**Who needs it**
- Groundskeepers who repaint sports pitches weekly and lose hours to string lines.
- They need a battery-driven, self-driving line marker that follows a pitch plan by satellite while one person watches.

**What it must do**
- Spray lines 50 to 150 mm wide at up to 7 km/h, within 20 mm of the plan.
- Keep the line true when the vehicle wanders 60 mm to either side or heads 3 degrees off course.
- Never drive its powered wheels over the wet line.
- Carry 30 kg of water-based paint in two 10 l canisters, each 232 x 192 x 326 mm high. One fill marks 1.5 km.
- Work 3 hours per charge and climb short 10 degree banks.
- Tow a ride-on seat on level turf: 110 kg with rider, 100 N on the hitch. Its drawbar eye is 10 mm thick, 40 mm wide, with a 20 mm hole, 220 mm above ground.

**Safety**
- Emergency stops on the machine and at the operator's hands.
- With full paint, stop within 1 m from 7 km/h on the level, even if power fails.
- Park without power, and roll by hand when switched off.

**Size and mass**
- 55 kg without paint.
- Through a 1.1 m gate with nothing removed; at most 1.7 m long.
- 50 mm clear under the body.

**Environment**
- Rain, sun, wet grass, paint mist and a hose-down after use.

**Making it**
- 200 a year, by a sheet-metal and machining shop.
- Injection moulding is limited to two small moulds. Long sheets don't fit the deburring tumbler.

---

**What the turf and the paint ask for**

I expect about 63 kg dry, so 93 kg or 912 N laden. Taking rolling resistance on turf as 8 per cent of weight, the machine needs 73 N on the level. The seat adds 86 N, which makes 159 N. A 10 degree bank without the seat needs 73 + 158 = 231 N. On tyres of 210 mm radius these are 33 and 49 N m at the two driven wheels together.

Three degrees off course at 7 km/h moves the nozzle sideways at about 0.1 m/s.

**Keeping the line straight when the vehicle isn't**

Steering alone can't do it. Pulling back 60 mm at 3 degrees takes 60 / tan 3 = 1.1 m of travel, and all of that would show as a kink. So the spray head rides on a cross slide with 75 mm of travel each way at 150 mm/s, and the chassis only has to steer roughly.

The nozzle hangs outside the right wheel, 586 mm from the centreline. Under the belly it would lay a line that a driven wheel crosses at the next right-angled corner. Outside, with the arm drawn in and a 150 mm line, the paint's inner edge is 436 mm out. The driven tyres sweep only about 367 mm when the machine turns on the spot.

The rear satellite antenna sits 1 mm from the nozzle's fore-and-aft station, with the second 500 mm ahead. A heading error then shifts the computed nozzle position along the line, hardly across it. Both antennas lie under the hood, which is therefore plastic.

**Three wheels, with the motors inside two**

Two driven wheels and a trailing caster keep all tyres loaded on uneven ground and turn on the spot. Four fixed wheels would scrub the grass.

Motors inside the chassis lose on room. The canisters stand over the axle, so that emptying them hardly moves the balance, and only 62 mm remains between canister and side wall. Each wheel hub therefore holds a 300 W motor and a 5:1 planetary stage, which can be back-driven for pushing. Each wheel gives 21 N m rated and 45 N m peak. The pair gives 42 N m continuously, enough for the seat; the bank draws on the peak.

The laden mass centre is about 108 mm ahead of the axle, so 912 N x 0.108 m = 98 N m lifts the caster; empty canisters bring that to about 91. The seat's 100 N at 250 mm behind the axle uses another 25. With the forward sum capped at 64 N m that would make 89, and with empty canisters only 2 would be left for the effect of acceleration. So the driver caps the sum at 55 N m, with the seat or without: the bank's 49 still fit, and 55 + 25 = 80 leaves 11.

Pulling away with the seat takes about 6 of these. 55 N m give 262 N; less 135 N of rolling resistance, they speed up 173 kg by 0.73 m/s². Even with the mass centre 100 mm above the axle that makes 63 kg x 0.73 m/s² x 0.1 m = 4.6 N m, and the drawbar's 166 N, 10 mm above the axle, add 1.7.

The axle is 42CrMo4, held at one end. Three times the static 383 N at 56 mm is 64 N m. The 17.6 mm neck with its 8 mm cable bore has about 510 mm³, which gives roughly 126 MPa. A steel plate behind the 3 mm wall takes the axle's flats, and gussets lead the load into the floor.

**A slide that survives paint**

The arm is a 20 mm stainless tube with a 13 mm bore, in two bronze bushes 99 mm apart. Head and shaft together weigh about 4 kg, centred some 250 mm beyond the outer bush at full reach. That is 10 N m on 645 mm³, or 16 MPa. The bushes then carry about 100 and 140 N, and at a friction of 0.15 they resist with 36 N. A stepper and a 10 mm lead ball screw give 100 N rated. A belt would be lighter, but it would need room beside the shaft for its pulleys; the screw runs inside the hollow shaft. A wiper, a plugged shaft and two drain holes underneath keep the 65 mm housing dry.

A round shaft can turn, so a 10 mm rod on the side wall runs through a slotted eye 173 mm above it. The slot is 10.5 mm wide fore and aft, which limits rotation to under 0.2 degrees, and 14 mm high, so that rod and shaft don't fight.

**Sharp edges from 50 to 150 mm**

An 80 degree fan is 1.68 times as wide as its height. The nozzle slides from 32 to 145 mm above ground, and at 92 mm it covers 154 mm. Two discs roll beside the fan and cut its edges; thumb screws set them 50 to 150 mm apart. For travel a wire lifts them about 68 mm clear. Their weight needs roughly 30 N at the top, against the actuator's 60 N; whether the rest covers the friction in the wire's sheath is to be tested.

The arm's motor could push with 305 N. With a disc caught fast at the ground, 164 mm from the axis of the 12 mm pivot pin, that would load the pin with 305 N x 164 mm = 50 N m, about 304 MPa, and bend it. So the arm's driver is set to 150 N at most, still four times the bushes' friction. That leaves about 150 MPa in the pin and 28 MPa in the slide's shaft. It doesn't limit the wheels: their 262 N, less 49 N of rolling resistance when empty, pull on a caught outer disc 169 mm out along the pin. That makes 36 N m, about 219 MPa, above the 190 MPa minimum yield of 303. A stronger pin or a link that gives way has still to be worked out.

**Sheet, bar and two moulds**

The chassis is mostly 3 mm 5052 sheet, laser-cut, folded, welded and powder-coated. Heel, floor, riser and nose deck are one sheet, which saves seams. A 5 mm doubler spreads the caster's load. Small sheets whose edges meet hands are tumbled; the side walls and tail step are too long, so a brush breaks their edges.

The hood is 725 mm long, far beyond a small mould. It and the fenders are vacuum-formed ASA, with generous radii and leaning walls. The two moulds go to the wheel cover, needed 400 times a year, and the electronics box. Hubs and the slide's bearing carriers are turned from 6061, with bearing seats bored in as few chuckings as possible. The spray head's sheets, rods and discs are stainless.

**Power, paint and stopping**

Two 24 V, 25 Ah batteries hold 1,200 Wh. Driving takes 73 N x 1.96 m/s = 143 W, about 200 W at the battery. Pump, arm and electronics add some 125 W.

A 4 l/min diaphragm pump feeds a regulator set to 3 bar. The nozzle takes 1.2 l/min and the surplus returns to stir the paint. Pump, valve, motors' active parts, reducers, bearings, tyres, tablet and receiver are bought.

Motor cables run through the hollow axles. Hoses pass the tail beam and bulkhead in grommets, and the head's hose, lead and wire hang in loops long enough for the stroke.

Either stop button, or the watcher's radio stop, opens the contactor and releases a relay that shorts both motors. At about 33 N m each they brake with 314 N, so 93 kg stops in about 0.6 m if the turf grips: braking shifts some 140 N of the driven tyres' 766 N to the caster, so that takes a coefficient of about 0.5. The radio takes up to 0.1 s, which makes it 0.8 m. Its receiver sits on the electronics box's lid, where only the plastic hood covers it, and it also stops the machine when the signal fails. That takes it up to 0.5 s, in which the machine rolls another 0.97 m, so it then stops in about 1.5 m.

**Building and mending it**

The welded chassis gets its caster first, then the closed hub drives, then the arm, built on a bench and bolted under the floor. Pump and electrics go in from above, followed by fenders, batteries, head, hood and handlebar. The outer rim flange is a separate ring with eight screws, so a tyre comes off without opening the motor. The hood hinges at the nose, and the batteries lift out.

**Check against the brief**

The obstacle sensor, the second foot brake and its test on 10 degrees, the pivot pin, the motors' heat on a bank, the grip on wet grass, the radio's reaction to a lost signal, the mass centre, the paint's drying time and the buyer's answers on mass and charge still hold up the release, as do the tests named below.

- Line width: met, 50 to 150 mm. Accuracy of 20 mm: to be tested.
- Wander and heading: met, 75 mm each way for 60 mm of wander plus 14 mm of swing at 3 degrees, and 150 mm/s for 100.
- Speed: met, 7 km/h. Powered wheels off wet paint: met along a line and when turning on the spot; missed where lines cross, or where one starts from a wet line on the machine's side, as the nozzle sits 247 mm ahead of the axle, unless the first is left to dry. So the route planner has to round corners on the outside and cross a line only after its drying time, which has still to be found by test.
- Paint: met, 30 kg; 20 l lasts 16.7 minutes, or 1.9 km, but the lance has to be moved to the second canister halfway.
- Charge: 3.7 hours by calculation, to be tested; with the seat always in tow, only about 2.1 hours. Does the buyer need 3 hours then too? They would take about 1,680 Wh.
- Bank: within the 55 N m cap, but for short climbs only, as 49 N m exceeds the 42 N m rating. How long the motors bear that, and whether wet grass grips enough, isn't shown yet and has to be worked out.
- Seat: met at a steady pull, 33 of 42 N m; the jaw leaves 13 mm for the eye. Pulling away uses 86 of the 91 N m that hold the caster down, too close for an estimated mass centre: it has to be measured, and the cap lowered to suit.
- Stops: one on the hood, one at the handlebar and, as the watcher stands away from both, a radio stop in the watcher's hand, in the same loop. Distance and the radio's range to be tested, and the distance on wet grass worked out from its measured grip; with the seat the distance grows to about 1.2 m, or 1.4 m by radio, beyond what the brief asks of the machine alone. The 1 m is missed when the radio's signal fails: about 1.5 m, or 2.2 m with the seat. It takes a receiver that opens within 0.2 s of losing the signal.
- Parking: met on the level only. The foot brake holds one tyre, and on 10 degrees the shorted motors still creep at about 0.2 m/s. The right tyre needs a foot brake too, which the model doesn't have. How far its shoe must press into the tyre to hold has still to be worked out, and the pair needs a test on 10 degrees; it adds some mass.
- Rolling by hand: met, once the relay's free-wheel lever is set.
- Mass: missed, about 63 kg against 55. Hub drives and batteries are the heavy items. Will the buyer take 63 kg, with the second brake and the obstacle sensor on top? Smaller batteries can't save the 8 kg, as 3 hours at 325 W need 975 of the 1,200 Wh.
- Gate: met, 980 mm with the arm in and the discs at their widest. Length: met, 1.59 m with the handlebar raised and the caster turned forward.
- Clearance: met, 59 mm under the arm's saddles. A nozzle set for narrow lines hangs lower.
- Weather and hose-down: to be tested.

One weak spot remains. There is no obstacle sensor, so the machine depends on its watcher. It needs one across its full width that opens the stop loop from beyond the 1.2 m of a stop with the seat, tested in rain and paint mist. Which kind sees that far through both, and where it sits, has still to be worked out.

design.py (build123d, millimetres) builds the pieces and their assembly, and ends with product, the parts list, where each made piece names the folder of its shop programs. Its other words: bodies: what moves as one, the first standing still; joins: how the copies of a body hold; joints: a tree, each at 0 in the pose drawn; stops: copies that meet at the end of a range; loops: pins that close a linkage; couples: gears, screws, belts and cables; rolls: how it runs on the floor; cables: drawn only; order: each copy with the way it comes from, and how far; show: about six seconds of the product at work; along: threaded on before the wire is fixed; carries: the load of its use; yearly: how many are made in a year; spec: the ratings, loads, sizes and flows of such a product; drives: what moves each axis; tools: tool points with their payload; unit: two parts of one bought reducer or screw. Part 1 of 5:

FILE: design.py
"""Autonomous sports field line marker. x points forward, y to the left, z up; the origin is on the ground under the rear axle."""
import math
from functools import cache

from build123d import *


# Running gear
TYRE_R, TYRE_W, TREAD_PITCHES = 210, 98, 56
BEAD_D, FLANGE_D = 203, 228                     # 8 inch rim: bead seat and flange
CASTER_X, TRAIL, CASTER_R, CASTER_W = 748, 72, 128, 54

# Chassis, 5052 sheet
T, BEND_R = 3, 4
EDGE_BREAK = 0.3                                # brushed onto the open edges of sheets that are too long to tumble
WALL_Y, CREASE_X, NOSE_X, NOSE_Y = 259, 475, 870, 74
BELLY, CHIN, CHIN_X = 135, 252, 722             # underside at the middle and at the nose
FLOOR_Z, INSIDE_Y = BELLY + T, WALL_Y - T
TAIL_X, DECK_Z = -215.5, 262
SILL, NOSE_SILL, KINK_X = 308, 348, 579         # lower edge of the hood
BULKHEAD_X, RISER_X, NOSE_DECK_Z = 148, 485, 293
TAPER = math.degrees(math.atan2(WALL_Y - NOSE_Y, NOSE_X - CREASE_X))
BEAM_W, BEAM_H, CROSS_BEAM, TUBE_R = 30, 40, (60, 25), 2.5  # TUBE_R: the corners of all box sections
BEAM_Z, HEEL_X = 158, TAIL_X + BEAM_W           # the tail beam's underside and front; the floor turns up to it
BEAM_TOP = BEAM_Z + BEAM_H
ROD_X, ROD_Z = 290, 273                         # guide rod on the right wall
CHARGE_X, CHARGE_Z = 330, 294
PORT_X, BOWDEN_Z, HOSE_Z, PLUG_Z = 391, 299, 255, 225
AXLE_PLATE, AXLE_BOLTS = (52, 84, 8), [(x, z) for x in (-16, 16) for z in (-30, 30)]
GUSSET, DOUBLER_X, DOUBLER_T = (54, 112), (706, 800), 5  # they carry the wheels' and the caster's loads into the sheet
CHEEK_TOE, CLEAT = -104, (70, 18)               # front of the handle sockets' cheeks; leg and height of the canisters' cleats
CLINCH = 5.4                                    # hole for an M4 clinch nut
FENDER_SCREWS = [(x, 229) for x in (-125, -20, 85)]
BULKHEAD_CABLES = [(-243, TYRE_R), (243, TYRE_R), (-243, 170)]  # y, z
TAIL_HOSES, HOSE_HOLE = [(230, 187.5), (230, 168.5)], 14  # y, z of suction and return
BULKHEAD_HOSES = [(238, z) for _, z in TAIL_HOSES]

# Hood and fenders, vacuum-formed
SKIN = 2.5
HOOD_X0, HOOD_X1, HOOD_Y, HOOD_NOSE_Y, LIP, LIP_OUT = 154, 879, 268, 80, 23, 7
STEP_X, STEP_Y, STEP_Z = 195, 275, 392          # block on each fender that carries the hood
SHOULDER = [(150, 437), (476, 421), (880, 378)]
CROWN = [(150, 455), (480, 446), (810, 411)]
RIB_X = 238
ARCH_R, ARCH_Y0, ARCH_Y1, FENDER_FOOT = 222, 247, 320, 232  # 9 mm clear of the tread and of the tyre's wall
FENDER_Y, TONGUE_X, TONGUE_Y = 217, (-172, -100), 176  # inner edge; the tongue closes the deck ahead of the handle's socket
STOP_AT, WHIP_AT, STUB_AT = (547, -19), (551, 42), (589, 45)
HINGE_X, HINGE_Z, NOSE_TOP = 870, 351, 343
HINGE_SCREW_X, HINGE_SCREWS, LEAF_Z = 838, (-32, 32), 360
HINGE_L, POST_X, POST_T, POST_TOP = 96, 856, 12, HINGE_Z - 5  # the post stands on the nose deck and carries the hinge's fixed leaf
STRUT_FOOT, STRUT_TOP, STRUT_Y, STRUT_OUT = (686, 312), (500, 425), 132, 350  # gas spring: its eyes, and its length when out
FOOT_T, FOOT_SCREWS = 12, (-11, 11)
CATCH_X, CATCH_Z = 197, 398                     # face of the magnet that keeps the hood shut

# Hub drive; stations along the axle count outward from the side wall
AXLE_D, AXLE_FLATS, AXLE_BORE, AXLE_TAIL, AXLE_END = 20, 17, 8, -23, 91
INNER_BEARING, RIM_IN, STATOR_AT, ROTOR_BEARINGS, SUN_AT, CARRIER_AT, OUTER_BEARING, RIM_OUT = 15, 27, 33, 52, 66, 66, 84, 85
SHELL_BORE, LID_PCD, LID_SCREWS, RING_PCD, RING_SCREWS, SUN_PCD, SUN_PINS = 183, 193, 8, 172, 6, 46, 2
SUN_D, RING_D = 32, 160
HUB_RATIO = RING_D / SUN_D
SUN_PIN_D, SUN_PIN_L, DIAMOND = 6.02, 10, (2.4, 4.6)  # pressed into 6 H7; the diamond's half diagonals, which leave two lands of 1.8
KEY_AT, KEY_L, KEY_W, KEY_DEPTH = 42, 16, 6, 3.5  # the stator's key, DIN 6885
HEX_AF, HEX_D, HEX_END = 18, 19.9, 82           # the planet carrier's hexagon; its 54 N m at peak press the flats with 94 MPa
HEX_PLAY = 0.1                                  # off the axle's flats; the end screw clamps the carrier between the bearings' inner rings
ENCODER_T, ENCODER_GAP = 2, 0.5                 # the encoder's ring, and the air between it and the read head
LEAD_NOTCH, LEAD_END = 8, 48                    # the leads' way from the axle's slot through encoder hub and stator hub
LEAD_AT, LEAD_R = 44.5, 21                      # where the motor's cable leaves the axle, and its bend
HUB_FACE, RIM_FACE, RIM_BORE = 88, 93, 170      # the rim's outer flange is a ring of its own, so that a tyre comes off with the motor shut
VALVE_AT_R, VALVE_ANGLE, VALVE_ROOM = LID_PCD / 2, 22.5, 18  # the tubeless valve looks outward under the cover, between two rim screws
COVER_UNDER, COVER_TABS, TAB_W, SLIT, PRY_W = 96.5, 6, 10, 1.2, 14

# Caster
FORK_T, FORK_W, FORK_Z, HUB_W, CROWN_T, CROWN_X = 4, 84, 263, 60, 8, (-53, 36)
STEM_SEAT, STEM_LENGTH, HOUSING_PCD = 277, 48, 70

# Spray arm; y as it stands at mid stroke
ARM_X, ARM_Z, STROKE, LEAD = 308, 100, 75, 10
TUBE_D, TUBE_WALL, TUBE_Y, SHAFT_D = 65, 4, 303, 20
TUBE_SCREWS = (-291, 38, 296)                   # cartridge, bearing block, end cap
SADDLE_Y, SADDLE_BOLTS, HOME_Y, ARM_CABLE_Y = 243, 42, 0, 215
SADDLE_BORE, SADDLE_DROP, TUBE_DRAINS = TUBE_D + 1, 0.6, (-100, 150)
WIPER, CAP_L, SHAFT_PLUG_L = (SHAFT_D, 28, 5), 12, 22
CARTRIDGE_L, CARRIER_Y, CARRIER_L, BLOCK_Y, MOTOR_Y = 112, -111, 50, 27, 83
NEMA_17 = 31                                    # screw square of the NEMA 17 face

# Spray head
FRAME_Y, FRAME_T, BLOCK_W = -493, 3, 20
PIVOT_X, PIVOT_D, SLEEVE_D = 369, 12, 22
NOZZLE_X, NOZZLE_Y, NOZZLE_Z = 247, -586, 165
LINE, LINE_MIN, LINE_MAX = 100, 50, 150
DISC_D, DISC_T, LINK_L, LINK_T, LINK_W, LINK_DROP = 154, 2, 132, 2.5, 27.5, 5
LIFT_DOWN, LIFT_UP, LEVER_ARM, STOP_ARM, STOP_ANGLE = 8, 25, 46, 36, -8
SLEEVE_Y, SLEEVE_L, SLEEVE_FLAT, PIN_IN = -502.5, 164, 9.6, 14
NOZZLE_DOWN, ROD_TOP, ADJUSTER_Y, STRAP_Y, GUIDE_L = 60, 354, -509, -450, 276
ADJUSTER_LEAN, ADJUSTER_OUT, ADJUSTER_TAB = 25, 12, 14  # the adjuster's tab aims it at the lift lever's pin
ROD_FLAT, DISC_SEAT, DISC_HUB_D, DISC_BORE = 4, 1, 32, 28  # the flat under the height screw; the discs' hubs look at the nozzle
DISC_LIP = 1                                    # the hub's lip lies between bearing and link, so that the disc is captive
ARM_T, STRAP_T, EYE_T, EYE_HALF = 3, 4, 6, 11
FRAME_TOP, FRAME_TIP = (262, 282), (381, 141)   # the frame's sloping front edge
FRAME_SCREWS = [(292, 127), (332, 127), (298, 147)]
ARM_SCREWS = [(248, 238), (248, 262)]
CLAMP_X, CLAMP_Z0, CLAMP_Z1 = 229, 246, 283

# Handlebar
RAKE, UPRIGHT, UPRIGHT_Y, FOOT_X = 26, 30, 193, -197
BAR_UP, BAR_D, BAR_L, UPRIGHT_OVER, HANDLE_RISE = 859, 22, 740, 27, 60
SIN, COS = math.sin(math.radians(RAKE)), math.cos(math.radians(RAKE))
UPRIGHT_IN = (DECK_Z - FLOOR_Z - UPRIGHT / 2 * SIN) / COS  # it stands on the floor
SOCKET, CLAMP_DOWN, CLAMP_AHEAD = 35, 40, 9      # the clamp screw bears beside the upright's corner, where the tube is stiff
BRACKET_Y0, BRACKET_Y1, BRACKET_BOLTS, EYE, COLLAR_W = -172, -20, (-135, -59), (58, -26), 14
STOP_BOX_Y, STOP_BOX_DOWN, GROMMET_DOWN = -97, 33, 55
TABLET_Y, TABLET_TILT = 128, 48

# Tail fittings
LATCH_Y, LATCH_UP, LATCH_OPEN, JAW_Z = -112, -24, 15, 232
HITCH_SCREWS, JAW_X, TREAD_L, STEP_FOOT = [(16, -40), (-68, -40)], -272, 72, 18
JAW_GAP, JAW_HOLE, HITCH_X, HITCH_PIN = 13, 17, -250, (12, 70)  # the drawbar's eye goes between jaw and floor
JAW_SLOT = 2                                    # the jaw's hole is longer toward the latch's pivot, as the pin rises on an arc
BRAKE_X, BRAKE_Z, BRAKE_ARM, BRAKE_OFF, BRAKE_ON = -241, 210, 30, -55, 73  # on: 18 degrees past centre, 8 mm into the tyre
PEDAL, BRAKE_STOP = (-39, 40), (21, -105)       # pedal from the pivot; radius and angle of the stop screw
BRAKE_T, BRAKE_GAP, LUG_T = 6, 1.5, 8

# Paint and power
CAN_X, CAN_L, CAN_W, CAN_H = 26, 232, 192, 326  # 10 l canister
LANCE_X, LANCE_Y, LANCE_TOP = 110, -32, 716
BATTERY_X, BATTERY_Y, BATTERY = 230, 127, (130, 175, 165)
TRAY_SCREWS = [(x, y) for x in (185, 255) for y in (-22, 22)]
TIE_X, BATTERY_BAR, PARTITION_Y = 262, (20, 15, 220), 48
PUMP_AT, PUMP_FEET = (428, 150), [(x, y) for x in (-34, 34) for y in (-28, 28)]
DRIVER_AT, DRIVER_FEET = (420, -150), [(x, y) for x in (-42, 42) for y in (-54, 54)]
CONTACTOR_AT, FUSES_AT, FEET_APART = (425, -20), (335, -62), 58
RELAY_AT, REGULATOR_AT = (335, -150), (352, 135)
CHOPPER_AT, CHOPPER_FEET = (420, -234), [(-42, 0), (42, 0)]
TAP_AT, SWITCH_AT = (356, 255), (425, 255)      # on the partition
LIFT_Z, LIFT_Y, LIFT_FEET, CABLE_STOP_Y = 250, -8, (-22, 22), -112  # far from the wall, so that the Bowden sheath bends by R 50 or more
BOX_X, BOX = 582, (160, 220, 58)
BOX_SCREWS = [(x, y) for x in (-40, 40) for y in (-98, 98)]
LID_POSTS = [(x, y) for x in (-50, 50) for y in (-113.5, 113.5)]
RADIO_AT, RADIO_SCREWS = (3, 76), (-25, 25)     # the radio stop's receiver, on the box's lid
MODULES, MODULE_EARS = [(43, -46), (43, 46)], (-35, 35)
BOARD_AT, BOARD = (-28, 0), (72, 176)
BOARD_HOLES = [(x, y) for x in (-31, 31) for y in (-83, 83)]
BOARD_RESTS = [(-33, -2), (33, -2)]             # under the plug rows
PLUGS = {"valve": -72, "handle stop": -58, "driver": -41, "lift": -25, "coil": -13, "brake": -2, "supply": 11, "switched": 22, "home": 35, "arm": 49, "radio stop": 60, "pump": 72}  # along the board's rear edge
FRONT_PLUGS, PLUG_ROW = {"hood stop": -68, "computer": -48}, 27
ANTENNA_REAR, ANTENNA_FRONT, ANTENNA_SCREWS = (248, 388), (748, 360), (-22, 22)
MAST_HALF, MAST_SCREWS, MAST_FOOT_X, MAST_FOOT_Z = 36, (-24, 24), 677, 360


# ---------------------------------------------------------------- features

def polar(r, angle, about=(0, 0)):
    return about[0] + r * math.cos(math.radians(angle)), about[1] + r * math.sin(math.radians(angle))


def circle_of(count, pcd, start=0):
    return [polar(pcd / 2, start + 360 * k / count) for k in range(count)]


def shape(points):
    """A flat outline through (x, y) or (x, y, corner radius)."""
    edges, corners = [], []
    for before, here, after in zip(points[-1:] + points, points, points[1:] + points[:1]):
        p = Vector(*here[:2])
        u, v = (Vector(*before[:2]) - p).normalized(), (Vector(*after[:2]) - p).normalized()
        r, half = sum(here[2:]), math.radians(u.get_angle(v)) / 2
        corners.append((p + u * r / math.tan(half), p + (u + v).normalized() * r * (1 / math.sin(half) - 1), p + v * r / math.tan(half)) if r else (p, p, p))
    for (a, mid, b), following in zip(corners, corners[1:] + corners[:1]):
        if (a - b).length > 1e-6:
            edges.append(Edge.make_three_point_arc(a, mid, b))
        if (b - following[0]).length > 1e-6:
            edges.append(Edge.make_line(b, following[0]))
    face = Face(Wire(edges))
    return face if face.normal_at().Z > 0 else -face


def box(x0, x1, y0, y1, r=0):
    return [(x0, y0, r), (x1, y0, r), (x1, y1, r), (x0, y1, r)]


def both_sides(half):
    """An outline from its left half."""
    return [(x, -y, *r) for x, y, *r in half] + half[::-1]


def plate(plane, outline, t, holes=(), windows=(), mode=Mode.ADD):
    """Sketches an outline with its holes (x, y, d) and windows, and extrudes it."""
    with BuildSketch(plane) as sketch:
        add(shape(outline) if isinstance(outline, list) else outline)
        for x, y, d in holes:
            with Locations((x, y)):
                Circle(d / 2, mode=Mode.SUBTRACT)
        for window in windows:
            add(shape(window) if isinstance(window, list) else window, mode=Mode.SUBTRACT)
    extrude(sketch.sketch, amount=t, dir=plane.z_dir, mode=mode)


def fold(plane, a, b, angle, t, r):
    """Bends the sheet's edge a-b (metal on its left) up by angle. Gives the flange's plane: y outward, x from b toward a."""
    a, b, up = plane.from_local_coords(a), plane.from_local_coords(b), plane.z_dir
    along = (a - b).normalized()
    axis = Axis(a + up * (t + r if angle > 0 else -r), along if angle > 0 else -along)
    revolve(Face(Wire.make_polygon([a, b, b + up * t, a + up * t])), axis, abs(angle))
    origin = a + along * (plane.origin - a).dot(along)
    return Plane(axis.position + (origin - axis.position).rotate(Axis((0, 0, 0), axis.direction), abs(angle)), along, up.rotate(Axis((0, 0, 0), axis.direction), abs(angle)))


def break_outline(p, t, size):
    """Breaks a sheet's cut outline on both sides; size 0 leaves it as the laser does. Only cut faces have an edge across the sheet."""
    rims = [edge for face in p.faces() if all(abs(e.length - t) > 1e-6 for e in face.edges()) for edge in face.outer_wire().edges()]
    if size:
        chamfer([edge for edge in rims if sum(edge.is_same(other) for other in rims) == 1], size)


def turned(profile, at=Plane.XY, mode=Mode.ADD):
    """Revolves a half section of (radius, z) about the plane's z."""
    revolve(at * (Plane.XZ * shape(profile)), Axis(at.origin, at.z_dir), mode=mode)


def rod(start, way, d, length, mode=Mode.ADD):
    add(Solid.make_cylinder(d / 2, length, Plane(start, z_dir=way)), mode=mode)


def bore(starts, way, d, depth):
    add([Solid.make_cylinder(d / 2, depth, Plane(start, z_dir=way)) for start in starts], mode=Mode.SUBTRACT)


def tapped(starts, way, d, thread, drilled):
    """Blind tapped holes: the thread, and the core hole with its point beyond it."""
    core = (d - PITCH[d]) / 2
    for start in starts:
        turned([(0, 0), (d / 2, 0), (d / 2, thread), (core, thread), (core, drilled), (0, drilled + 0.6 * core)], Plane(start, z_dir=way), Mode.SUBTRACT)


def ring(inner, outer, z0, z1, c=0):
    """Half section of a ring or, with inner 0, a pin; c chamfers its outer edges."""
    a, b = inner / 2, outer / 2
    return [(a, z0), (b - c, z0), (b, z0 + c), (b, z1 - c), (b - c, z1), (a, z1)] if c else [(a, z0), (b, z0), (b, z1), (a, z1)]


def notch(r, root, z0, z1):
    """The corners of a groove in a half section of radius r."""
    return [(r, z0), (root / 2, z0), (root / 2, z1), (r, z1)]


def arc_slot(radius, start, sweep, width):
    with BuildSketch() as sketch:
        SlotArc(Edge.make_circle(radius, start_angle=start, end_angle=start + sweep), width)
    return sketch.sketch


def hull(*circles):
    """Outline round circles (x, y, r), given anticlockwise."""
    edges, normals = [], []
    for (x0, y0, r0), (x1, y1, r1) in zip(circles, circles[1:] + circles[:1]):
        normals.append(math.degrees(math.atan2(y1 - y0, x1 - x0) - math.acos((r0 - r1) / math.hypot(x1 - x0, y1 - y0))))
    for (x, y, r), following, before, after in zip(circles, circles[1:] + circles[:1], normals[-1:] + normals, normals):
        edges.append(Edge.make_three_point_arc(*(polar(r, before + (after - before) % 360 * k, (x, y)) for k in (0, 0.5, 1))))
        edges.append(Edge.make_line(polar(r, after, (x, y)), polar(following[2], after, following)))
    return Face(Wire(edges))


def nosed(points, centre, r):
    """An anticlockwise outline through the points that closes round a circle."""
    turn = [math.degrees(math.atan2(p[1] - centre[1], p[0] - centre[0]) + s * math.acos(r / math.dist(p, centre))) for p, s in ((points[-1], 1), (points[0], -1))]
    a, mid, b = (polar(r, turn[0] + (turn[1] - turn[0]) % 360 * k, centre) for k in (0, 0.5, 1))
    return Face(Wire([*Wire.make_polygon([b, *points, a], close=False).edges(), Edge.make_three_point_arc(a, mid, b)]))


def disc(d, at=(0, 0)):
    return Pos(*at) * Face(Wire.make_circle(d / 2))


def flatted(d, flat):
    """A round hole with one flat, on top."""
    x = math.sqrt(d * d / 4 - flat * flat)
    return Face(Wire([Edge.make_three_point_arc((-x, flat), (0, -d / 2), (x, flat)), Edge.make_line((x, flat), (-x, flat))]))


def side(y):
    """Sketch plane with x forward and y up, at this y; it extrudes to the right."""
    return Plane.XZ.offset(-y)


def across(x):
    """Sketch plane with x to the left and y up, at this x; it extrudes forward."""
    return Plane.YZ.offset(x)


def level(z):
    return Plane.XY.offset(z)


def mirrored(piece):
    with BuildPart() as p:
        add(piece)
        mirror(about=Plane.XZ, mode=Mode.REPLACE)
    return p.part


PITCH = {3: 0.5, 4: 0.7, 5: 0.8, 6: 1, 8: 1.25, 10: 1.5}
PX, NX, PY, NY, PZ, NZ = (1, 0, 0), (-1, 0, 0), (0, 1, 0), (0, -1, 0), (0, 0, 1), (0, 0, -1)


# ---------------------------------------------------------------- hood and fenders

HOOD_BASE = [(30, STEP_Z), (STEP_X + 6, STEP_Z, 9), (STEP_X + 13, SILL - 14, 9), (CREASE_X - 32, SILL - 14, 20), (KINK_X, NOSE_SILL, 10), (1010, NOSE_SILL), (1010, 250), (30, 250)]
FENDER_BASE = [(-290, FENDER_FOOT), (-208, FENDER_FOOT, 4), (-196, DECK_Z, 5), (105, DECK_Z, 8), (135, SILL + 6, 8), (270, SILL + 6), (270, 200), (-290, 200)]
FENDER_TRIM = [(-ARCH_R - 3, -ARCH_Y1), (STEP_X + 6, -ARCH_Y1), (STEP_X + 6, -FENDER_Y), (TONGUE_X[1], -FENDER_Y), (TONGUE_X[1], -TONGUE_Y),
               (TONGUE_X[0], -TONGUE_Y), (TONGUE_X[0], -FENDER_Y), (-ARCH_R - 3, -FENDER_Y)]  # a narrow flange stays at both feet


def hood_plan(inset, rear=HOOD_X0):
    """The lip's outline, drawn in at the sides and the nose."""
    along = math.tan(math.radians(TAPER / 2))
    nose = HOOD_NOSE_Y + 2 - inset * math.tan(math.radians(45 - TAPER / 2))
    return both_sides([(rear, HOOD_Y - inset), (CREASE_X + 3 - inset * along, HOOD_Y - inset), (HOOD_X1 + 3.5 - inset, nose)])


HOOD_TRIM = both_sides([(HOOD_X0 - 1, HOOD_Y - 9), (STEP_X - 15, HOOD_Y - 0.4), (CREASE_X + 2, HOOD_Y - 0.4), (KINK_X, HOOD_Y - 51),
                        (HOOD_X1 - 4.5, HOOD_NOSE_Y + 1.1), (HOOD_X1 - 0.6, HOOD_NOSE_Y - 5)])  # flush with the lip's foot; a flange stays round the fender's step


def arch_height(arch, x):
    return Edge.make_three_point_arc(*arch).intersect(Axis((x, 0, 0), PY))[0].Y


@cache
def hood_cores():
    """Lip, body and crown as sharp blocks, each with the radius by which it is rounded off."""
    cores = []
    for plan, foot, lean, top, r in ((hood_plan(0, STEP_X - 15), SILL, 5, None, 10), (hood_plan(LIP_OUT), SILL + LIP, 5, SHOULDER, 12),
                                     (both_sides([(HOOD_X0 + 3, 196), (455, 196), (800, 45)]), 392, 14, CROWN, 9)):
        with BuildPart() as core:
            with BuildSketch(level(foot - 50)):
                add(shape(plan))
                offset(amount=50 * math.tan(math.radians(lean)) - r, kind=Kind.INTERSECTION)
            extrude(amount=465 - foot + 50 if top else 120, taper=lean)
            with BuildSketch(side(300)):
                with BuildLine():
                    if top:
                        edge = ThreePointArc(*[(x, z - r) for x, z in top])
                    else:
                        edge = Polyline([(x, z + LIP - r) for x, z in ((150, SILL), (CREASE_X + 3, SILL), (KINK_X, NOSE_SILL), (900, NOSE_SILL))])
                    Polyline(edge @ 1, ((edge @ 1).X, 240), ((edge @ 0).X, 240), edge @ 0)
                make_face()
            extrude(amount=600, dir=NY, mode=Mode.INTERSECT)
        cores.append((core.part.solid(), r))
    return cores


@cache
def hood_form(less):
    """The hood's outside, drawn in by less, on the tool's stepped base."""
    with BuildPart() as p:
        plate(side(450), shape(HOOD_BASE) if less else Face(shape(HOOD_BASE).outer_wire().offset_2d(SKIN)), 900)
        lip, body, crown = (core.offset_3d([], r - less, kind=Kind.ARC) for core, r in hood_cores())
        add(body)
        fillet(p.edges(Select.NEW), 3 + less)
        add([lip, crown])
        for s in (-1, 1):
            turned([(0, -20), (7 - less, -20), (7 - less, 106 - less, 6.9 - less), (0, 106 - less)], Plane((RIB_X, s * (HOOD_Y - 7.5), SILL + 12), z_dir=(0, -s * 0.1, 1)))
            plate(Plane((RIB_X, s * (HOOD_Y - 7.5), SILL + 12), PX, (0, -s * 0.1, 1)).offset(-20), box(less - 6, 6 - less, 0, -s * 12), 116 - less)
    return p.part


@cache
def make_hood():
    with BuildPart() as p:
        add(hood_form(0))
        add(hood_form(SKIN), mode=Mode.SUBTRACT)
        plate(level(SILL), HOOD_TRIM, 200, mode=Mode.INTERSECT)
        bore([(*STOP_AT, 400)], PZ, 22.8, 80)   # 22 mm push button
        bore([(*WHIP_AT, 400), (*STUB_AT, 400)], PZ, 10.5, 80)
    return p.part


@cache
def fender_form(less):
    """The right fender's outside, drawn in by less, on the tool's stepped base."""
    with BuildPart() as p:
        plate(side(-100), shape(FENDER_BASE) if less else Face(shape(FENDER_BASE).outer_wire().offset_2d(SKIN)), 340)
        r = ARCH_R - less
        turned([(0, ARCH_Y0 - 4 + less), (r, ARCH_Y0 + 10 + less, 12 - less), (r, ARCH_Y1 + 10 - less, 7 - less), (0, ARCH_Y1 + 24 - less)], Plane((0, 0, TYRE_R), PX, NY))
        with BuildPart(mode=Mode.PRIVATE) as step:
            plate(level(250), box(40, STEP_X, -STEP_Y, -248), 1, mode=Mode.ADD)
            extrude(step.faces().sort_by(Axis.Z)[-1], amount=STEP_Z - 257, taper=3)
        add(step.part.solid().offset_3d([], 6 - less, kind=Kind.ARC))
        plate(level(210), box(-280, 260, -435, -103), 300, mode=Mode.INTERSECT)
    return p.part


@cache
def make_fender_right():
    with BuildPart() as p:
        add(fender_form(0))
        add(fender_form(SKIN), mode=Mode.SUBTRACT)
        plate(level(FENDER_FOOT - 1), FENDER_TRIM, 220, mode=Mode.INTERSECT)
        bore([(x, -y, DECK_Z - 1) for x, y in FENDER_SCREWS], PZ, 6, 5)
    return p.part


def make_fender_left():
    return mirrored(make_fender_right())


def hood_block(arch, x0, x1, below, y0, y1):
    """A block whose top fits under the hood's skin; below is the rest of its outline, from front to rear."""
    with BuildSketch(side(y1)) as sketch:
        with BuildLine():
            top = ThreePointArc(*[(x, arch_height([(a, z - SKIN - 0.04) for a, z in arch], x)) for x in (x0, (x0 + x1) / 2, x1)])
            Polyline(top @ 1, *below, top @ 0)
        make_face()
    extrude(sketch.sketch, amount=y1 - y0, dir=NY)


def make_hinge_block():
    with BuildPart() as p:
        hood_block(SHOULDER, 816, 854, [(854, LEAF_Z), (816, LEAF_Z)], -48, 48)
        bore([(HINGE_SCREW_X, y, LEAF_Z) for y in HINGE_SCREWS], PZ, 3.4, 14)
    return p.part


def make_strut_block():
    x, z = STRUT_TOP
    with BuildPart() as p:
        hood_block(CROWN, x - 25, x + 25, [(x + 25, z + 12), (x + 7, z - 9), (x - 7, z - 9), (x - 25, z + 12)], STRUT_Y - 40, STRUT_Y)
        bore([(x, STRUT_Y, z)], NY, 8, 15)  # M6 heat-set insert
    return p.part


def make_catch_block():
    with BuildPart() as p:
        hood_block(CROWN, CATCH_X - 10, CATCH_X + 24, [(CATCH_X + 24, CATCH_Z + 44), (CATCH_X + 10, CATCH_Z + 2), (CATCH_X - 10, CATCH_Z + 2)], -14, 14)
    return p.part


# ---------------------------------------------------------------- chassis

def inside_y(x):
    """Half the room between the side walls, ahead of the crease."""
    return WALL_Y - (x - CREASE_X) * math.tan(math.radians(TAPER)) - T / math.cos(math.radians(TAPER))


def side_wall(tail, holes, edge):
    """A wall as it stands on the right, with its tail's outline and its own holes."""
    back = (BEND_R + T) * math.tan(math.radians(TAPER / 2))
    crease, ledge, top = CREASE_X - back, DECK_Z - T - BEND_R, SILL + 12
    along = lambda x: (x - CREASE_X) / math.cos(math.radians(TAPER)) - back
    with BuildPart() as p:
        wall = side(-INSIDE_Y)
        plate(wall, [(TAIL_X, BEAM_Z), (HEEL_X - T, BEAM_Z, 2), (HEEL_X - T, BELLY, 7), (crease, BELLY), (crease, top), (222, top), (212, SILL + 4), (140, SILL + 4, 5), (106, ledge - 5, 1), (100, ledge - 5, 1), (100, ledge), (-150, ledge), (-150, ledge - 2, 10), (-162, BEAM_TOP, 6), *tail],
              T, [(0, TYRE_R, 21), *[(x, TYRE_R + z, 9) for x, z in AXLE_BOLTS], *holes])
        nose = fold(wall, (crease, BELLY), (crease, top), -TAPER, T, BEND_R)
        plate(nose, [(-top, 0), (-BELLY, 0), (-BELLY, along(CREASE_X + 12), 20), (-CHIN, along(CHIN_X), 80), (-CHIN, along(NOSE_X)), (-NOSE_TOP, along(NOSE_X)), (-NOSE_TOP, along(850)),
                     (-NOSE_SILL - 12, along(800)), (-NOSE_SILL - 12, along(KINK_X))], T)
        shelf = fold(wall, (100, ledge), (-150, ledge), -90, T, BEND_R)
        plate(shelf, [(-150, 0), (100, 0), (100, 36, 5), (-150, 36, 5)], T, [(x, INSIDE_Y - BEND_R - y, 5.5) for x, y in FENDER_SCREWS])
        break_outline(p, T, edge)
    return p.part


def make_right_wall(edge=EDGE_BREAK):
    sockets = [(x + dx, z, d) for x, z, big in ((CHARGE_X, CHARGE_Z, 17), (PORT_X, PLUG_Z, 21)) for dx, d in ((-17, 3.4), (0, big), (17, 3.4))]
    return side_wall([(TAIL_X, BEAM_TOP)], [(ROD_X, ROD_Z, 10.5), (PORT_X, BOWDEN_Z, 10.5), (PORT_X, HOSE_Z, 12), *sockets], edge)


BRAKE_LUG = [(TAIL_X, BEAM_TOP), (BRAKE_X + 12, BRAKE_Z + 16, 10), (BRAKE_X - 16, BRAKE_Z + 16, 14), (BRAKE_X - 19, BRAKE_Z - 30, 10), (TAIL_X, BEAM_Z + 4)]
BRAKE_PIN = polar(*BRAKE_STOP, (BRAKE_X, BRAKE_Z))


def make_left_wall(edge=EDGE_BREAK):
    return mirrored(side_wall(BRAKE_LUG, [(BRAKE_X, BRAKE_Z, 12.3), (*BRAKE_PIN, 9)], edge))


def make_brake_lug():
    """Backs the wall's lug; the tail beam ends on it."""
    front = HEEL_X + 6
    with BuildPart() as p:
        plate(side(0), [*BRAKE_LUG, (TAIL_X, BEAM_Z), (front, BEAM_Z, 4), (front, BEAM_TOP, 4)], LUG_T, [(BRAKE_X, BRAKE_Z, 12.3), (*BRAKE_PIN, 8)])
    return p.part


def make_gusset():
    w, h = GUSSET
    with BuildPart() as p:
        plate(level(-T / 2), [(0, 5), (5, 0), (w, 0), (w, 6), (6, h), (0, h)], T)
    return p.part


def make_socket_cheek():
    """Ties a handle's socket to the tail beam and the floor."""
    with BuildPart() as p:
        plate(side(T / 2), [(HEEL_X + 5, FLOOR_Z), (CHEEK_TOE, FLOOR_Z), (CHEEK_TOE, FLOOR_Z + 6), (HEEL_X + 42, BEAM_TOP), (HEEL_X, BEAM_TOP), (HEEL_X, FLOOR_Z + 5)], T)
    return p.part


def make_cleat():
    """Holds an outer corner of a canister; a bucket stands between the four."""
    leg, high = CLEAT
    with BuildPart() as p:
        plate(side(0), [(BEND_R, 0), (leg, 0), (leg, high, 6), (BEND_R, high)], T)
        flange = fold(side(0), (BEND_R, high), (BEND_R, 0), -90, T, BEND_R)
        ends = [flange.to_local_coords(Vector(0, 0, z)).X for z in (0, high)]
        plate(flange, [(ends[0], 0), (ends[1], 0), (ends[1], leg - BEND_R, 6), (ends[0], leg - BEND_R)], T)
    return p.part


def feet(at, pattern):
    return [(at[0] + x, at[1] + y) for x, y in pattern]


SMALL_FEET = [(0, -FEET_APART / 2), (0, FEET_APART / 2)]
FLOOR_M4 = feet(PUMP_AT, PUMP_FEET) + feet(DRIVER_AT, DRIVER_FEET) + feet(CHOPPER_AT, CHOPPER_FEET) + [hole for at in (CONTACTOR_AT, FUSES_AT, RELAY_AT, REGULATOR_AT) for hole in feet(at, SMALL_FEET)]
DECK_M4 = feet((BOX_X, 0), BOX_SCREWS) + [(MAST_FOOT_X, y) for y in MAST_SCREWS]
FOOT_HOLES = [(STRUT_FOOT[0] + x, STRUT_Y - FOOT_T / 2) for x in FOOT_SCREWS]
RISER_M4 = [(LIFT_Y, LIFT_Z + z) for z in LIFT_FEET] + [(CABLE_STOP_Y - 24, LIFT_Z + z / 2) for z in LIFT_FEET]
SADDLE_HOLES = [(ARM_X + x, y) for y in (-SADDLE_Y, SADDLE_Y) for x in (-SADDLE_BOLTS, SADDLE_BOLTS)]
HOUSING_HOLES = feet((CASTER_X, 0), circle_of(4, HOUSING_PCD, 45))
CASTER_HOLES = [(CASTER_X, 0, 52.5), *[(x, y, 6.6) for x, y in HOUSING_HOLES]]


def make_floor():
    """Heel, floor, riser and nose deck from one sheet."""
    first, deck_x, end = RISER_X - T - BEND_R, RISER_X + BEND_R, NOSE_X - T
    last, half, rise = HEEL_X + BEND_R, inside_y(deck_x), NOSE_DECK_Z - BEND_R - FLOOR_Z - BEND_R
    with BuildPart() as p:
        floor = level(BELLY)
        plate(floor, both_sides([(last, INSIDE_Y), (first - 8, INSIDE_Y), (first, half)]), T,
              [*[(x, y, CLINCH) for x, y in FLOOR_M4 + TRAY_SCREWS], *[(x, y, 6.6) for x, y in SADDLE_HOLES], (TIE_X, 0, 6.6), (ARM_X, HOME_Y, 20), (ARM_X, ARM_CABLE_Y, 20),
               (-125, 0, 12), (465, 225, 8)])  # the last two are drains
        plate(fold(floor, (last, INSIDE_Y), (last, -INSIDE_Y), 90, T, BEND_R), box(-INSIDE_Y, INSIDE_Y, 0, BEAM_Z - FLOOR_Z - BEND_R), T)
        riser = fold(floor, (first, -half), (first, half), 90, T, BEND_R)
        plate(riser, box(-half, half, 0, rise), T, [(-y, z - FLOOR_Z - BEND_R, CLINCH) for y, z in RISER_M4])
        deck = fold(riser, (half, rise), (-half, rise), -90, T, BEND_R)
        holes = [*CASTER_HOLES, *[(x, y, CLINCH) for x, y in DECK_M4], *[(POST_X, y, 5.5) for y in HINGE_SCREWS], *[(x, y, 5.5) for x, y in FOOT_HOLES]]
        plate(deck, [(-half, 0), (half, 0), (inside_y(end), end - deck_x), (-inside_y(end), end - deck_x)], T, [(-y, x - deck_x, d) for x, y, d in holes])
    return p.part


def make_deck_doubler():
    with BuildPart() as p:
        plate(Plane.XY, both_sides([(x, inside_y(x)) for x in DOUBLER_X]), DOUBLER_T, CASTER_HOLES)
    return p.part


def make_strut_foot():
    eye = STRUT_FOOT[1] - NOSE_DECK_Z - T
    with BuildPart() as p:
        plate(Plane.XY, nosed([(-17, 13), (-17, 0), (17, 0), (17, 13)], (0, eye), 9), FOOT_T, [(0, eye, 6)])
        tapped([(x, 0, FOOT_T / 2) for x in FOOT_SCREWS], PY, 5, 10, 11)
    return p.part


def make_hinge_post():
    """The hinge's fixed leaf lies between its two ears."""
    high, seat = POST_TOP - NOSE_DECK_Z - T, HINGE_L / 2 + 0.2
    half = [(seat + 5, 0), (seat + 5, high + 3), (seat + 1, high + 3), (seat, high + 2), (seat, high)]
    with BuildPart() as p:
        plate(Plane.XY, half + [(-x, y) for x, y in half[::-1]], POST_T)
        tapped([(x, 0, POST_T / 2) for x in HINGE_SCREWS], PY, 5, 11, 14)
        tapped([(x, high, POST_T / 2) for x in HINGE_SCREWS], NY, 4, 9, 12)
    return p.part


def make_nose_plate():
    with BuildPart() as p:
        plate(across(NOSE_X), box(-NOSE_Y, NOSE_Y, CHIN, NOSE_TOP, 2), T, windows=[box(-46, 46, CHIN + 9, NOSE_TOP - 8, 4)])
    return p.part


def make_nose_panel():
    """The sunk panel behind the nose plate's window."""
    with BuildPart() as p:
        plate(across(NOSE_X - T), box(-56, 56, CHIN + 2, NOSE_TOP - 1, 3), T)
    return p.part


def make_bulkhead():
    with BuildPart() as p:
        half = [(INSIDE_Y, FLOOR_Z), (INSIDE_Y, SILL + 4), (216, SILL + 4, 3), (216, STEP_Z - 2, 8)]
        plate(across(BULKHEAD_X), half + [(-y, z, *r) for y, z, *r in half[::-1]], T,
              [*[(y, z, 12) for y, z in BULKHEAD_CABLES], *[(y, z, HOSE_HOLE) for y, z in BULKHEAD_HOSES], *[(y, MAST_FOOT_Z, CLINCH) for y in MAST_SCREWS]])
    return p.part


def make_partition():
    """Keeps the pump and the tap from the electrics."""
    with BuildPart() as p:
        plate(side(PARTITION_Y), [(322, FLOOR_Z), (RISER_X - T - 5, FLOOR_Z), (RISER_X - T, FLOOR_Z + 5), (RISER_X - T, 287), (322, 287, 8)], T, [(*TAP_AT, 16.5), (*SWITCH_AT, 22.5)])
    return p.part


def box_tube(w, h, wall, length, start=0):
    plate(level(start), box(-w / 2, w / 2, -h / 2, h / 2, TUBE_R), length, windows=[box(wall - w / 2, w / 2 - wall, wall - h / 2, h / 2 - wall, TUBE_R - wall)])


def make_tail_beam():
    with BuildPart() as p:
        box_tube(BEAM_W, BEAM_H, 2, 2 * INSIDE_Y - LUG_T)
        bore([(-BEAM_W / 2, BEAM_Z + BEAM_H / 2 - z, y + INSIDE_Y) for y, z in TAIL_HOSES], PX, HOSE_HOLE, BEAM_W)
    return p.part


def make_cross_beam():
    with BuildPart() as p:
        box_tube(*CROSS_BEAM, 2, 2 * INSIDE_Y)
    return p.part


def raked(f):
    """Sketch plane parallel to the uprights, f ahead of their middle: x to the left, y up along them from the deck."""
    return Plane((FOOT_X + f * COS, 0, DECK_Z + f * SIN), PY, (COS, 0, SIN))


def up_at(f, z):
    """How far up along the raked plane f the height z lies."""
    return (z - DECK_Z - f * SIN) / COS


def make_tail_step(edge=EDGE_BREAK):
    """Its foot is welded along the tail beam, and its ends to the sockets."""
    half, f = UPRIGHT_Y - SOCKET / 2, -SOCKET / 2
    top, low = up_at(f, DECK_Z) - (T + BEND_R) * math.tan(math.radians(45 + RAKE / 2)), up_at(f - BEND_R, BEAM_TOP + T + BEND_R)
    with BuildPart() as p:
        plate(raked(f), box(-half, half, low, top), T, [(y, u, 6.6) for y, u in HITCH_SCREWS + [(LATCH_Y, LATCH_UP)]])
        plate(fold(raked(f), (-half, low), (half, low), -90 - RAKE, T, BEND_R), box(-half, half, 0, STEP_FOOT), T)
        deck = fold(raked(f), (half, top), (-half, top), 90 + RAKE, T, BEND_R)
        plate(deck, [(-half, 0), (half, 0), (half, 48, 6), (-half, 48, 6)], T)
        break_outline(p, T, edge)
    return p.part


SOCKET_L = (DECK_Z - FLOOR_Z) / COS


def make_socket():
    with BuildPart() as p:
        box_tube(SOCKET, SOCKET, 2, 200, -170)
        slope = 30 * SIN / COS
        plate(side(30), [(-30, slope - SOCKET_L), (30, -slope - SOCKET_L), (30, -slope), (-30, slope)], 60, mode=Mode.INTERSECT)
        bore([(CLAMP_AHEAD, -SOCKET / 2, -CLAMP_DOWN)], PY, 9, SOCKET)
        bore([(SOCKET / 2, 0, -SOCKET_L)], NX, 8, 4)  # way out for the stop button's cable
    return p.part


SOCKET_BOSS = ring(8, 16, 0, 12, 0.5)


def make_socket_boss():
    with BuildPart() as p:
        turned(SOCKET_BOSS)
    return p.part


def make_axle_plate():
    w, h, t = AXLE_PLATE
    with BuildPart() as p:
        seat = disc(AXLE_D + 0.2) & shape(box(-AXLE_FLATS / 2 - 0.1, AXLE_FLATS / 2 + 0.1, -20, 20))
        plate(Plane.XY, box(-w / 2, w / 2, -h / 2, h / 2, 8), t, [(x, z, 8) for x, z in AXLE_BOLTS], [seat.face()])
    return p.part


# ---------------------------------------------------------------- hub drives, inside

AXLE_DRILLED = 52
AXLE_TIP_D = 17  # like AXLE_D h6: the inner rings stand still, and are clamped endwise
AXLE = [(AXLE_BORE / 2, AXLE_TAIL), (8.9, AXLE_TAIL), (10, AXLE_TAIL + 1.1), (10, -4), (8.8, -4), (8.8, 0), (17.5, 0), (18, 0.5), (18, 4.5), (17.5, 5), (13, 5), (13, INNER_BEARING - 1), (12.5, INNER_BEARING),
        (AXLE_D / 2, INNER_BEARING), (AXLE_D / 2, CARRIER_AT - 0.3), (HEX_D / 2, CARRIER_AT), (HEX_D / 2, HEX_END - 0.5), (HEX_D / 2 - 0.5, HEX_END), (AXLE_TIP_D / 2, HEX_END),
        (AXLE_TIP_D / 2, AXLE_END - 1), (8, AXLE_END - 0.5), (0, AXLE_END - 0.5), (0, AXLE_DRILLED + 0.3 * AXLE_BORE),
        (AXLE_BORE / 2, AXLE_DRILLED)]
CABLE_SLOT = (39, 22, 7)  # middle, length, width
KEYWAY = box(-KEY_W / 2, KEY_W / 2, KEY_AT - KEY_L / 2, KEY_AT + KEY_L / 2, KEY_W / 2)


def make_hub_axle():
    with BuildPart() as p:
        turned(AXLE)
        tapped([(0, 0, AXLE_END - 0.5)], NZ, 6, 14, 18)
        for s in (-1, 1):
            plate(level(AXLE_TAIL), box(s * AXLE_FLATS / 2, s * 12, -12, 12), -AXLE_TAIL, mode=Mode.SUBTRACT)
        plate(across(AXLE_D / 2 - KEY_DEPTH), KEYWAY, KEY_W, mode=Mode.SUBTRACT)
        plate(level(CARRIER_AT), disc(2 * AXLE_D), HEX_END - CARRIER_AT, windows=[hexagon(HEX_AF - HEX_PLAY)], mode=Mode.SUBTRACT)
        middle, length, width = CABLE_SLOT
        plate(across(-12), box(-width / 2, width / 2, middle - length / 2, middle + length / 2, width / 2), 11, mode=Mode.SUBTRACT)
    return p.part


O_RING_GROOVE, SNAP_GROOVE = (180, 28.5, 31.1), (223, HUB_FACE, 90.4)  # root diameter, from, to
SEAT_6004 = 41.98 / 2  # N7
SEAT_6804, SEAT_6903 = 31.98 / 2, 29.98 / 2  # N7: these outer rings turn under their load
HUB_LID = [(19, 6), (29, 6), (30, 7), (32, RIM_IN - 5), (FLANGE_D / 2 - 1, RIM_IN - 5), (FLANGE_D / 2, RIM_IN - 4), (FLANGE_D / 2, RIM_IN - 1), (FLANGE_D / 2 - 1, RIM_IN), (91.45, RIM_IN), *notch(91.45, *O_RING_GROOVE),
           (91.45, 32), (90.95, 32.5), (87.5, 32.5), (87.5, RIM_IN), (21.5, RIM_IN), (SEAT_6004, RIM_IN - 0.5), (SEAT_6004, INNER_BEARING), (18.5, INNER_BEARING), (18.5, 6.5)]


def make_hub_lid():
    """Inner rim flange, with the seats of the lip seal and the 6004 bearing."""
    with BuildPart() as p:
        turned(HUB_LID)
        bore([(x, y, RIM_IN - 5) for x, y in circle_of(LID_SCREWS, LID_PCD)], PZ, 5.5, 5)
    return p.part


SHELL_FLOOR, RIM_MIDDLE, VALVE_AT = 96, (RIM_IN + RIM_OUT) / 2, polar(VALVE_AT_R, VALVE_ANGLE)
HUB_SHELL = [(SHELL_BORE / 2 + 0.5, RIM_IN), (BEAD_D / 2 - 1, RIM_IN), (BEAD_D / 2, RIM_IN + 1), (BEAD_D / 2, HUB_FACE - 1), (BEAD_D / 2 - 1, HUB_FACE),
             (24, HUB_FACE), (21, 100), (0, 100), (0, SHELL_FLOOR), (13, SHELL_FLOOR), (13, AXLE_END), (SEAT_6903, AXLE_END), (SEAT_6903, OUTER_BEARING + 0.5), (15.5, OUTER_BEARING),
             (SHELL_BORE / 2, OUTER_BEARING), (SHELL_BORE / 2, RIM_IN + 1)]


def make_hub_shell():
    """The seat of both beads of the 8 inch rim, airtight in one piece; it houses the motor. The air goes from the valve along its wall and out between the beads."""
    with BuildPart() as p:
        turned(HUB_SHELL)
        for z, way in ((RIM_IN, PZ), (HUB_FACE, NZ)):
            tapped([(x, y, z) for x, y in circle_of(LID_SCREWS, LID_PCD)], way, 5, 13, 16)
        for x, y in circle_of(RING_SCREWS, RING_PCD):
            turned([(0, -8), (2.25, -8), (2.25, -2.25), (4.5, 0), (0, 0)], Plane((x, y, HUB_FACE)), Mode.SUBTRACT)
        tapped([(*VALVE_AT, HUB_FACE)], NZ, 6, 12, HUB_FACE - RIM_MIDDLE + 3)
        bore([(*VALVE_AT, RIM_MIDDLE)], (*polar(1, VALVE_ANGLE), 0), 3, BEAD_D / 2 - VALVE_AT_R + 1)
    return p.part


CREST_R = 112.3  # the cover's barbs snap behind it
RIM_RING = [(RIM_BORE / 2, HUB_FACE), (BEAD_D / 2 + 0.15, HUB_FACE), (BEAD_D / 2 + 0.15, RIM_OUT + 0.5), (BEAD_D / 2 + 0.65, RIM_OUT), (FLANGE_D / 2 - 1, RIM_OUT), (FLANGE_D / 2, RIM_OUT + 1), (FLANGE_D / 2, HUB_FACE),
            *notch(CREST_R, *SNAP_GROOVE)[1:], (CREST_R, RIM_FACE - 1.7), (CREST_R - 0.8, RIM_FACE), (RIM_BORE / 2, RIM_FACE)]
VALVE_FLOOR = HUB_FACE - 0.2


def make_rim_ring():
    """Outer rim flange; the pocket leaves room for a pump's chuck round the valve."""
    with BuildPart() as p:
        turned(RIM_RING)
        bore([(x, y, HUB_FACE) for x, y in circle_of(LID_SCREWS, LID_PCD)], PZ, 5.5, RIM_FACE - HUB_FACE)
        bore([(*VALVE_AT, RIM_FACE)], NZ, VALVE_ROOM, RIM_FACE - VALVE_FLOOR)
    return p.part


ROTOR_BELL = [(14, 51), (86.05, 51), (86.05, 45.5), (86.5, 45), (89, 45), (89, 54.5), (88.5, 55), (30, 55), (30, SUN_AT - 0.5), (29.5, SUN_AT), (16.5, SUN_AT), (SEAT_6804, SUN_AT - 0.5), (SEAT_6804, ROTOR_BEARINGS), (14, ROTOR_BEARINGS)]
BELL_WINDOWS = circle_of(6, 116)


def make_rotor_bell():
    with BuildPart() as p:
        turned(ROTOR_BELL)
        bore([(x, y, 51) for x, y in circle_of(SUN_PINS, SUN_PCD)], PZ, 6, 15)
        bore([(x, y, 51) for x, y in BELL_WINDOWS], PZ, 24, 4)
    return p.part


END_WASHER = [(3.3, 0), (10.2, 0), (10.5, 0.3), (10.5, 3.7), (10.2, 4), (6.75, 4), (3.3, 0.55)]


def make_end_washer():
    with BuildPart() as p:
        turned(END_WASHER)
    return p.part


SKIRT_R, BARB = CREST_R + 0.2, 0.8  # the barbs reach the groove's root and centre the cover, which grows more than the rim in the sun
OPENING_TOP, OPENING_LEAN = COVER_UNDER - 0.6, 0.5  # 3.6 degrees
TAB_ANGLES = [360 * (k + 0.25) / COVER_TABS for k in range(COVER_TABS)]


def cover_section():
    """A flat border round a shallow dome, and a skirt that stands on the rim's flange."""
    top, r = COVER_UNDER + 2, FLANGE_D / 2
    with BuildSketch(Plane.XZ) as sketch:
        with BuildLine():
            outer = TangentArc((0, top + 8), (87, top + 0.8), tangent=(1, 0))
            rim = Polyline(outer @ 1, (88, top), (r - 1.2, top), (r - 0.15, top - 1), (r, HUB_FACE), (SKIRT_R, HUB_FACE), (SKIRT_R - 0.1, COVER_UNDER - 0.5), (SKIRT_R - 0.6, COVER_UNDER), (87, COVER_UNDER), (86, COVER_UNDER + 0.8))
            inner = TangentArc((0, top + 6), rim @ 1, tangent=(1, 0))
            Line(inner @ 0, outer @ 0)
        make_face()
    return sketch.sketch


def skirt_opening(width, corner):
    """It runs out past the skirt; its flanks and its end lean, for the mould to shut on."""
    half, end = width / 2, FLANGE_D / 2 + 2
    with BuildPart() as p:
        plate(across(CREST_R - 2), [(-half - OPENING_LEAN, HUB_FACE), (half + OPENING_LEAN, HUB_FACE), (half, OPENING_TOP, corner), (-half, OPENING_TOP, corner)], 10)
        plate(side(PRY_W), [(end + OPENING_LEAN, HUB_FACE), (end + 10, HUB_FACE), (end + 10, OPENING_TOP), (end, OPENING_TOP)], 2 * PRY_W, mode=Mode.SUBTRACT)
    return p.part


def cover_openings():
    """A slit on each side of every tab, and two pry notches."""
    slit, pry = skirt_opening(SLIT, 0.5), skirt_opening(PRY_W, 1)
    return [Rot(0, 0, turn) * Pos(0, s * (TAB_W + SLIT) / 2) * slit for turn in TAB_ANGLES for s in (-1, 1)] + [Rot(0, 0, turn) * pry for turn in (0, 180)]

def make_wheel_cover():
    """Six tabs, slit from the skirt, carry barbs with a 35 degree lead and a 45 degree back; a screwdriver lifts the cover at either notch."""
    tip, back, sweep = CREST_R - BARB, SNAP_GROOVE[2] - 0.03, math.degrees(TAB_W / SKIRT_R)
    barb = [(SKIRT_R + 0.3, HUB_FACE), (SKIRT_R, HUB_FACE), (tip, HUB_FACE + 1.4), (tip, back - BARB), (SKIRT_R + 0.3, back + 0.5)]
    openings = cover_openings()
    with BuildPart() as p:
        revolve(cover_section())
        for middle in TAB_ANGLES:
            revolve((Plane.XZ * shape(barb)).rotate(Axis.Z, middle - sweep / 2 - 0.3), Axis.Z, sweep + 0.6)
        add(openings, mode=Mode.SUBTRACT)
    return p.part


# ---------------------------------------------------------------- caster

def make_fork_crown():
    with BuildPart() as p:
        plate(Plane.XY, box(*CROWN_X, FORK_T - FORK_W / 2, FORK_W / 2 - FORK_T), CROWN_T, [(0, 0, 16.2)])
    return p.part


def make_fork_leg():
    """x forward from the stem, y up from the ground."""
    (rear, front), top = CROWN_X, FORK_Z + CROWN_T - 2
    with BuildPart() as p:
        plate(Plane.XY, nosed([(front - 5, FORK_Z - 43), (front, FORK_Z - 5), (front, top), (rear, top), (rear, FORK_Z - 5)], (-TRAIL, CASTER_R), 28), FORK_T, [(-TRAIL, CASTER_R, 8.4)])
    return p.part


COLLAR = STEM_SEAT - FORK_Z - CROWN_T
STEM = [(0, -COLLAR - CROWN_T), (7.5, -COLLAR - CROWN_T), (8, 0.5 - COLLAR - CROWN_T), (8, -COLLAR), (16, -COLLAR), (16, -4), (13, -1), (13, 0), (10.005, 0), (10.005, STEM_LENGTH - 1.5), (9.5, STEM_LENGTH - 1),
        (6.7, STEM_LENGTH - 1), (6.7, STEM_LENGTH + 3), (8, STEM_LENGTH + 3), (8, STEM_LENGTH + 20.5), (6.5, STEM_LENGTH + 22), (0, STEM_LENGTH + 22)]


def make_stem():
    with BuildPart() as p:
        turned(STEM)
    return p.part


FLANGE_TOP = NOSE_DECK_Z - STEM_SEAT
CASTER_HOUSING = [(21.5, 0), (25.5, 0), (26, 0.5), (26, FLANGE_TOP - 10), (42.5, FLANGE_TOP - 10), (43, FLANGE_TOP - 9.5), (43, FLANGE_TOP - 0.5), (42.5, FLANGE_TOP), (26, FLANGE_TOP), (26, STEM_LENGTH - 1), (25, STEM_LENGTH),
                  (21.5, STEM_LENGTH), (SEAT_6004, STEM_LENGTH - 0.5), (SEAT_6004, STEM_LENGTH - 12), (18.5, STEM_LENGTH - 12), (18.5, 12), (SEAT_6004, 12), (SEAT_6004, 0.5)]


def make_caster_housing():  # for two 6004 bearings
    with BuildPart() as p:
        turned(CASTER_HOUSING)
        bore([(x, y, FLANGE_TOP - 10) for x, y in circle_of(4, HOUSING_PCD, 45)], PZ, 6, 10)
    return p.part


STEM_SPACER = ring(20.2, 26, 0, STEM_LENGTH - 24, 0.3)
WHEEL_SPACER = ring(12.2, 17, 0, (FORK_W - HUB_W) / 2 - FORK_T, 0.3)
PIVOT_SPACER = ring(12.2, 20, 0, FRAME_Y - SLEEVE_Y - 2, 0.3)


def make_stem_spacer():
    with BuildPart() as p:
        turned(STEM_SPACER)
    return p.part


def make_wheel_spacer():
    with BuildPart() as p:
        turned(WHEEL_SPACER)
    return p.part


AXLE_HALF = FORK_W / 2 - FORK_T
CASTER_AXLE = [(0, -AXLE_HALF), (5.5, -AXLE_HALF), (6.005, 0.5 - AXLE_HALF), (6.005, 8 - HUB_W / 2), (7.5, 8 - HUB_W / 2), (7.5, HUB_W / 2 - 8), (6.005, HUB_W / 2 - 8), (6.005, AXLE_HALF - 0.5), (5.5, AXLE_HALF), (0, AXLE_HALF)]


def make_caster_axle():
    with BuildPart() as p:
        turned(CASTER_AXLE)
        for s in (-1, 1):
            tapped([(0, 0, s * AXLE_HALF)], (0, 0, -s), 8, 13, 17)
    return p.part
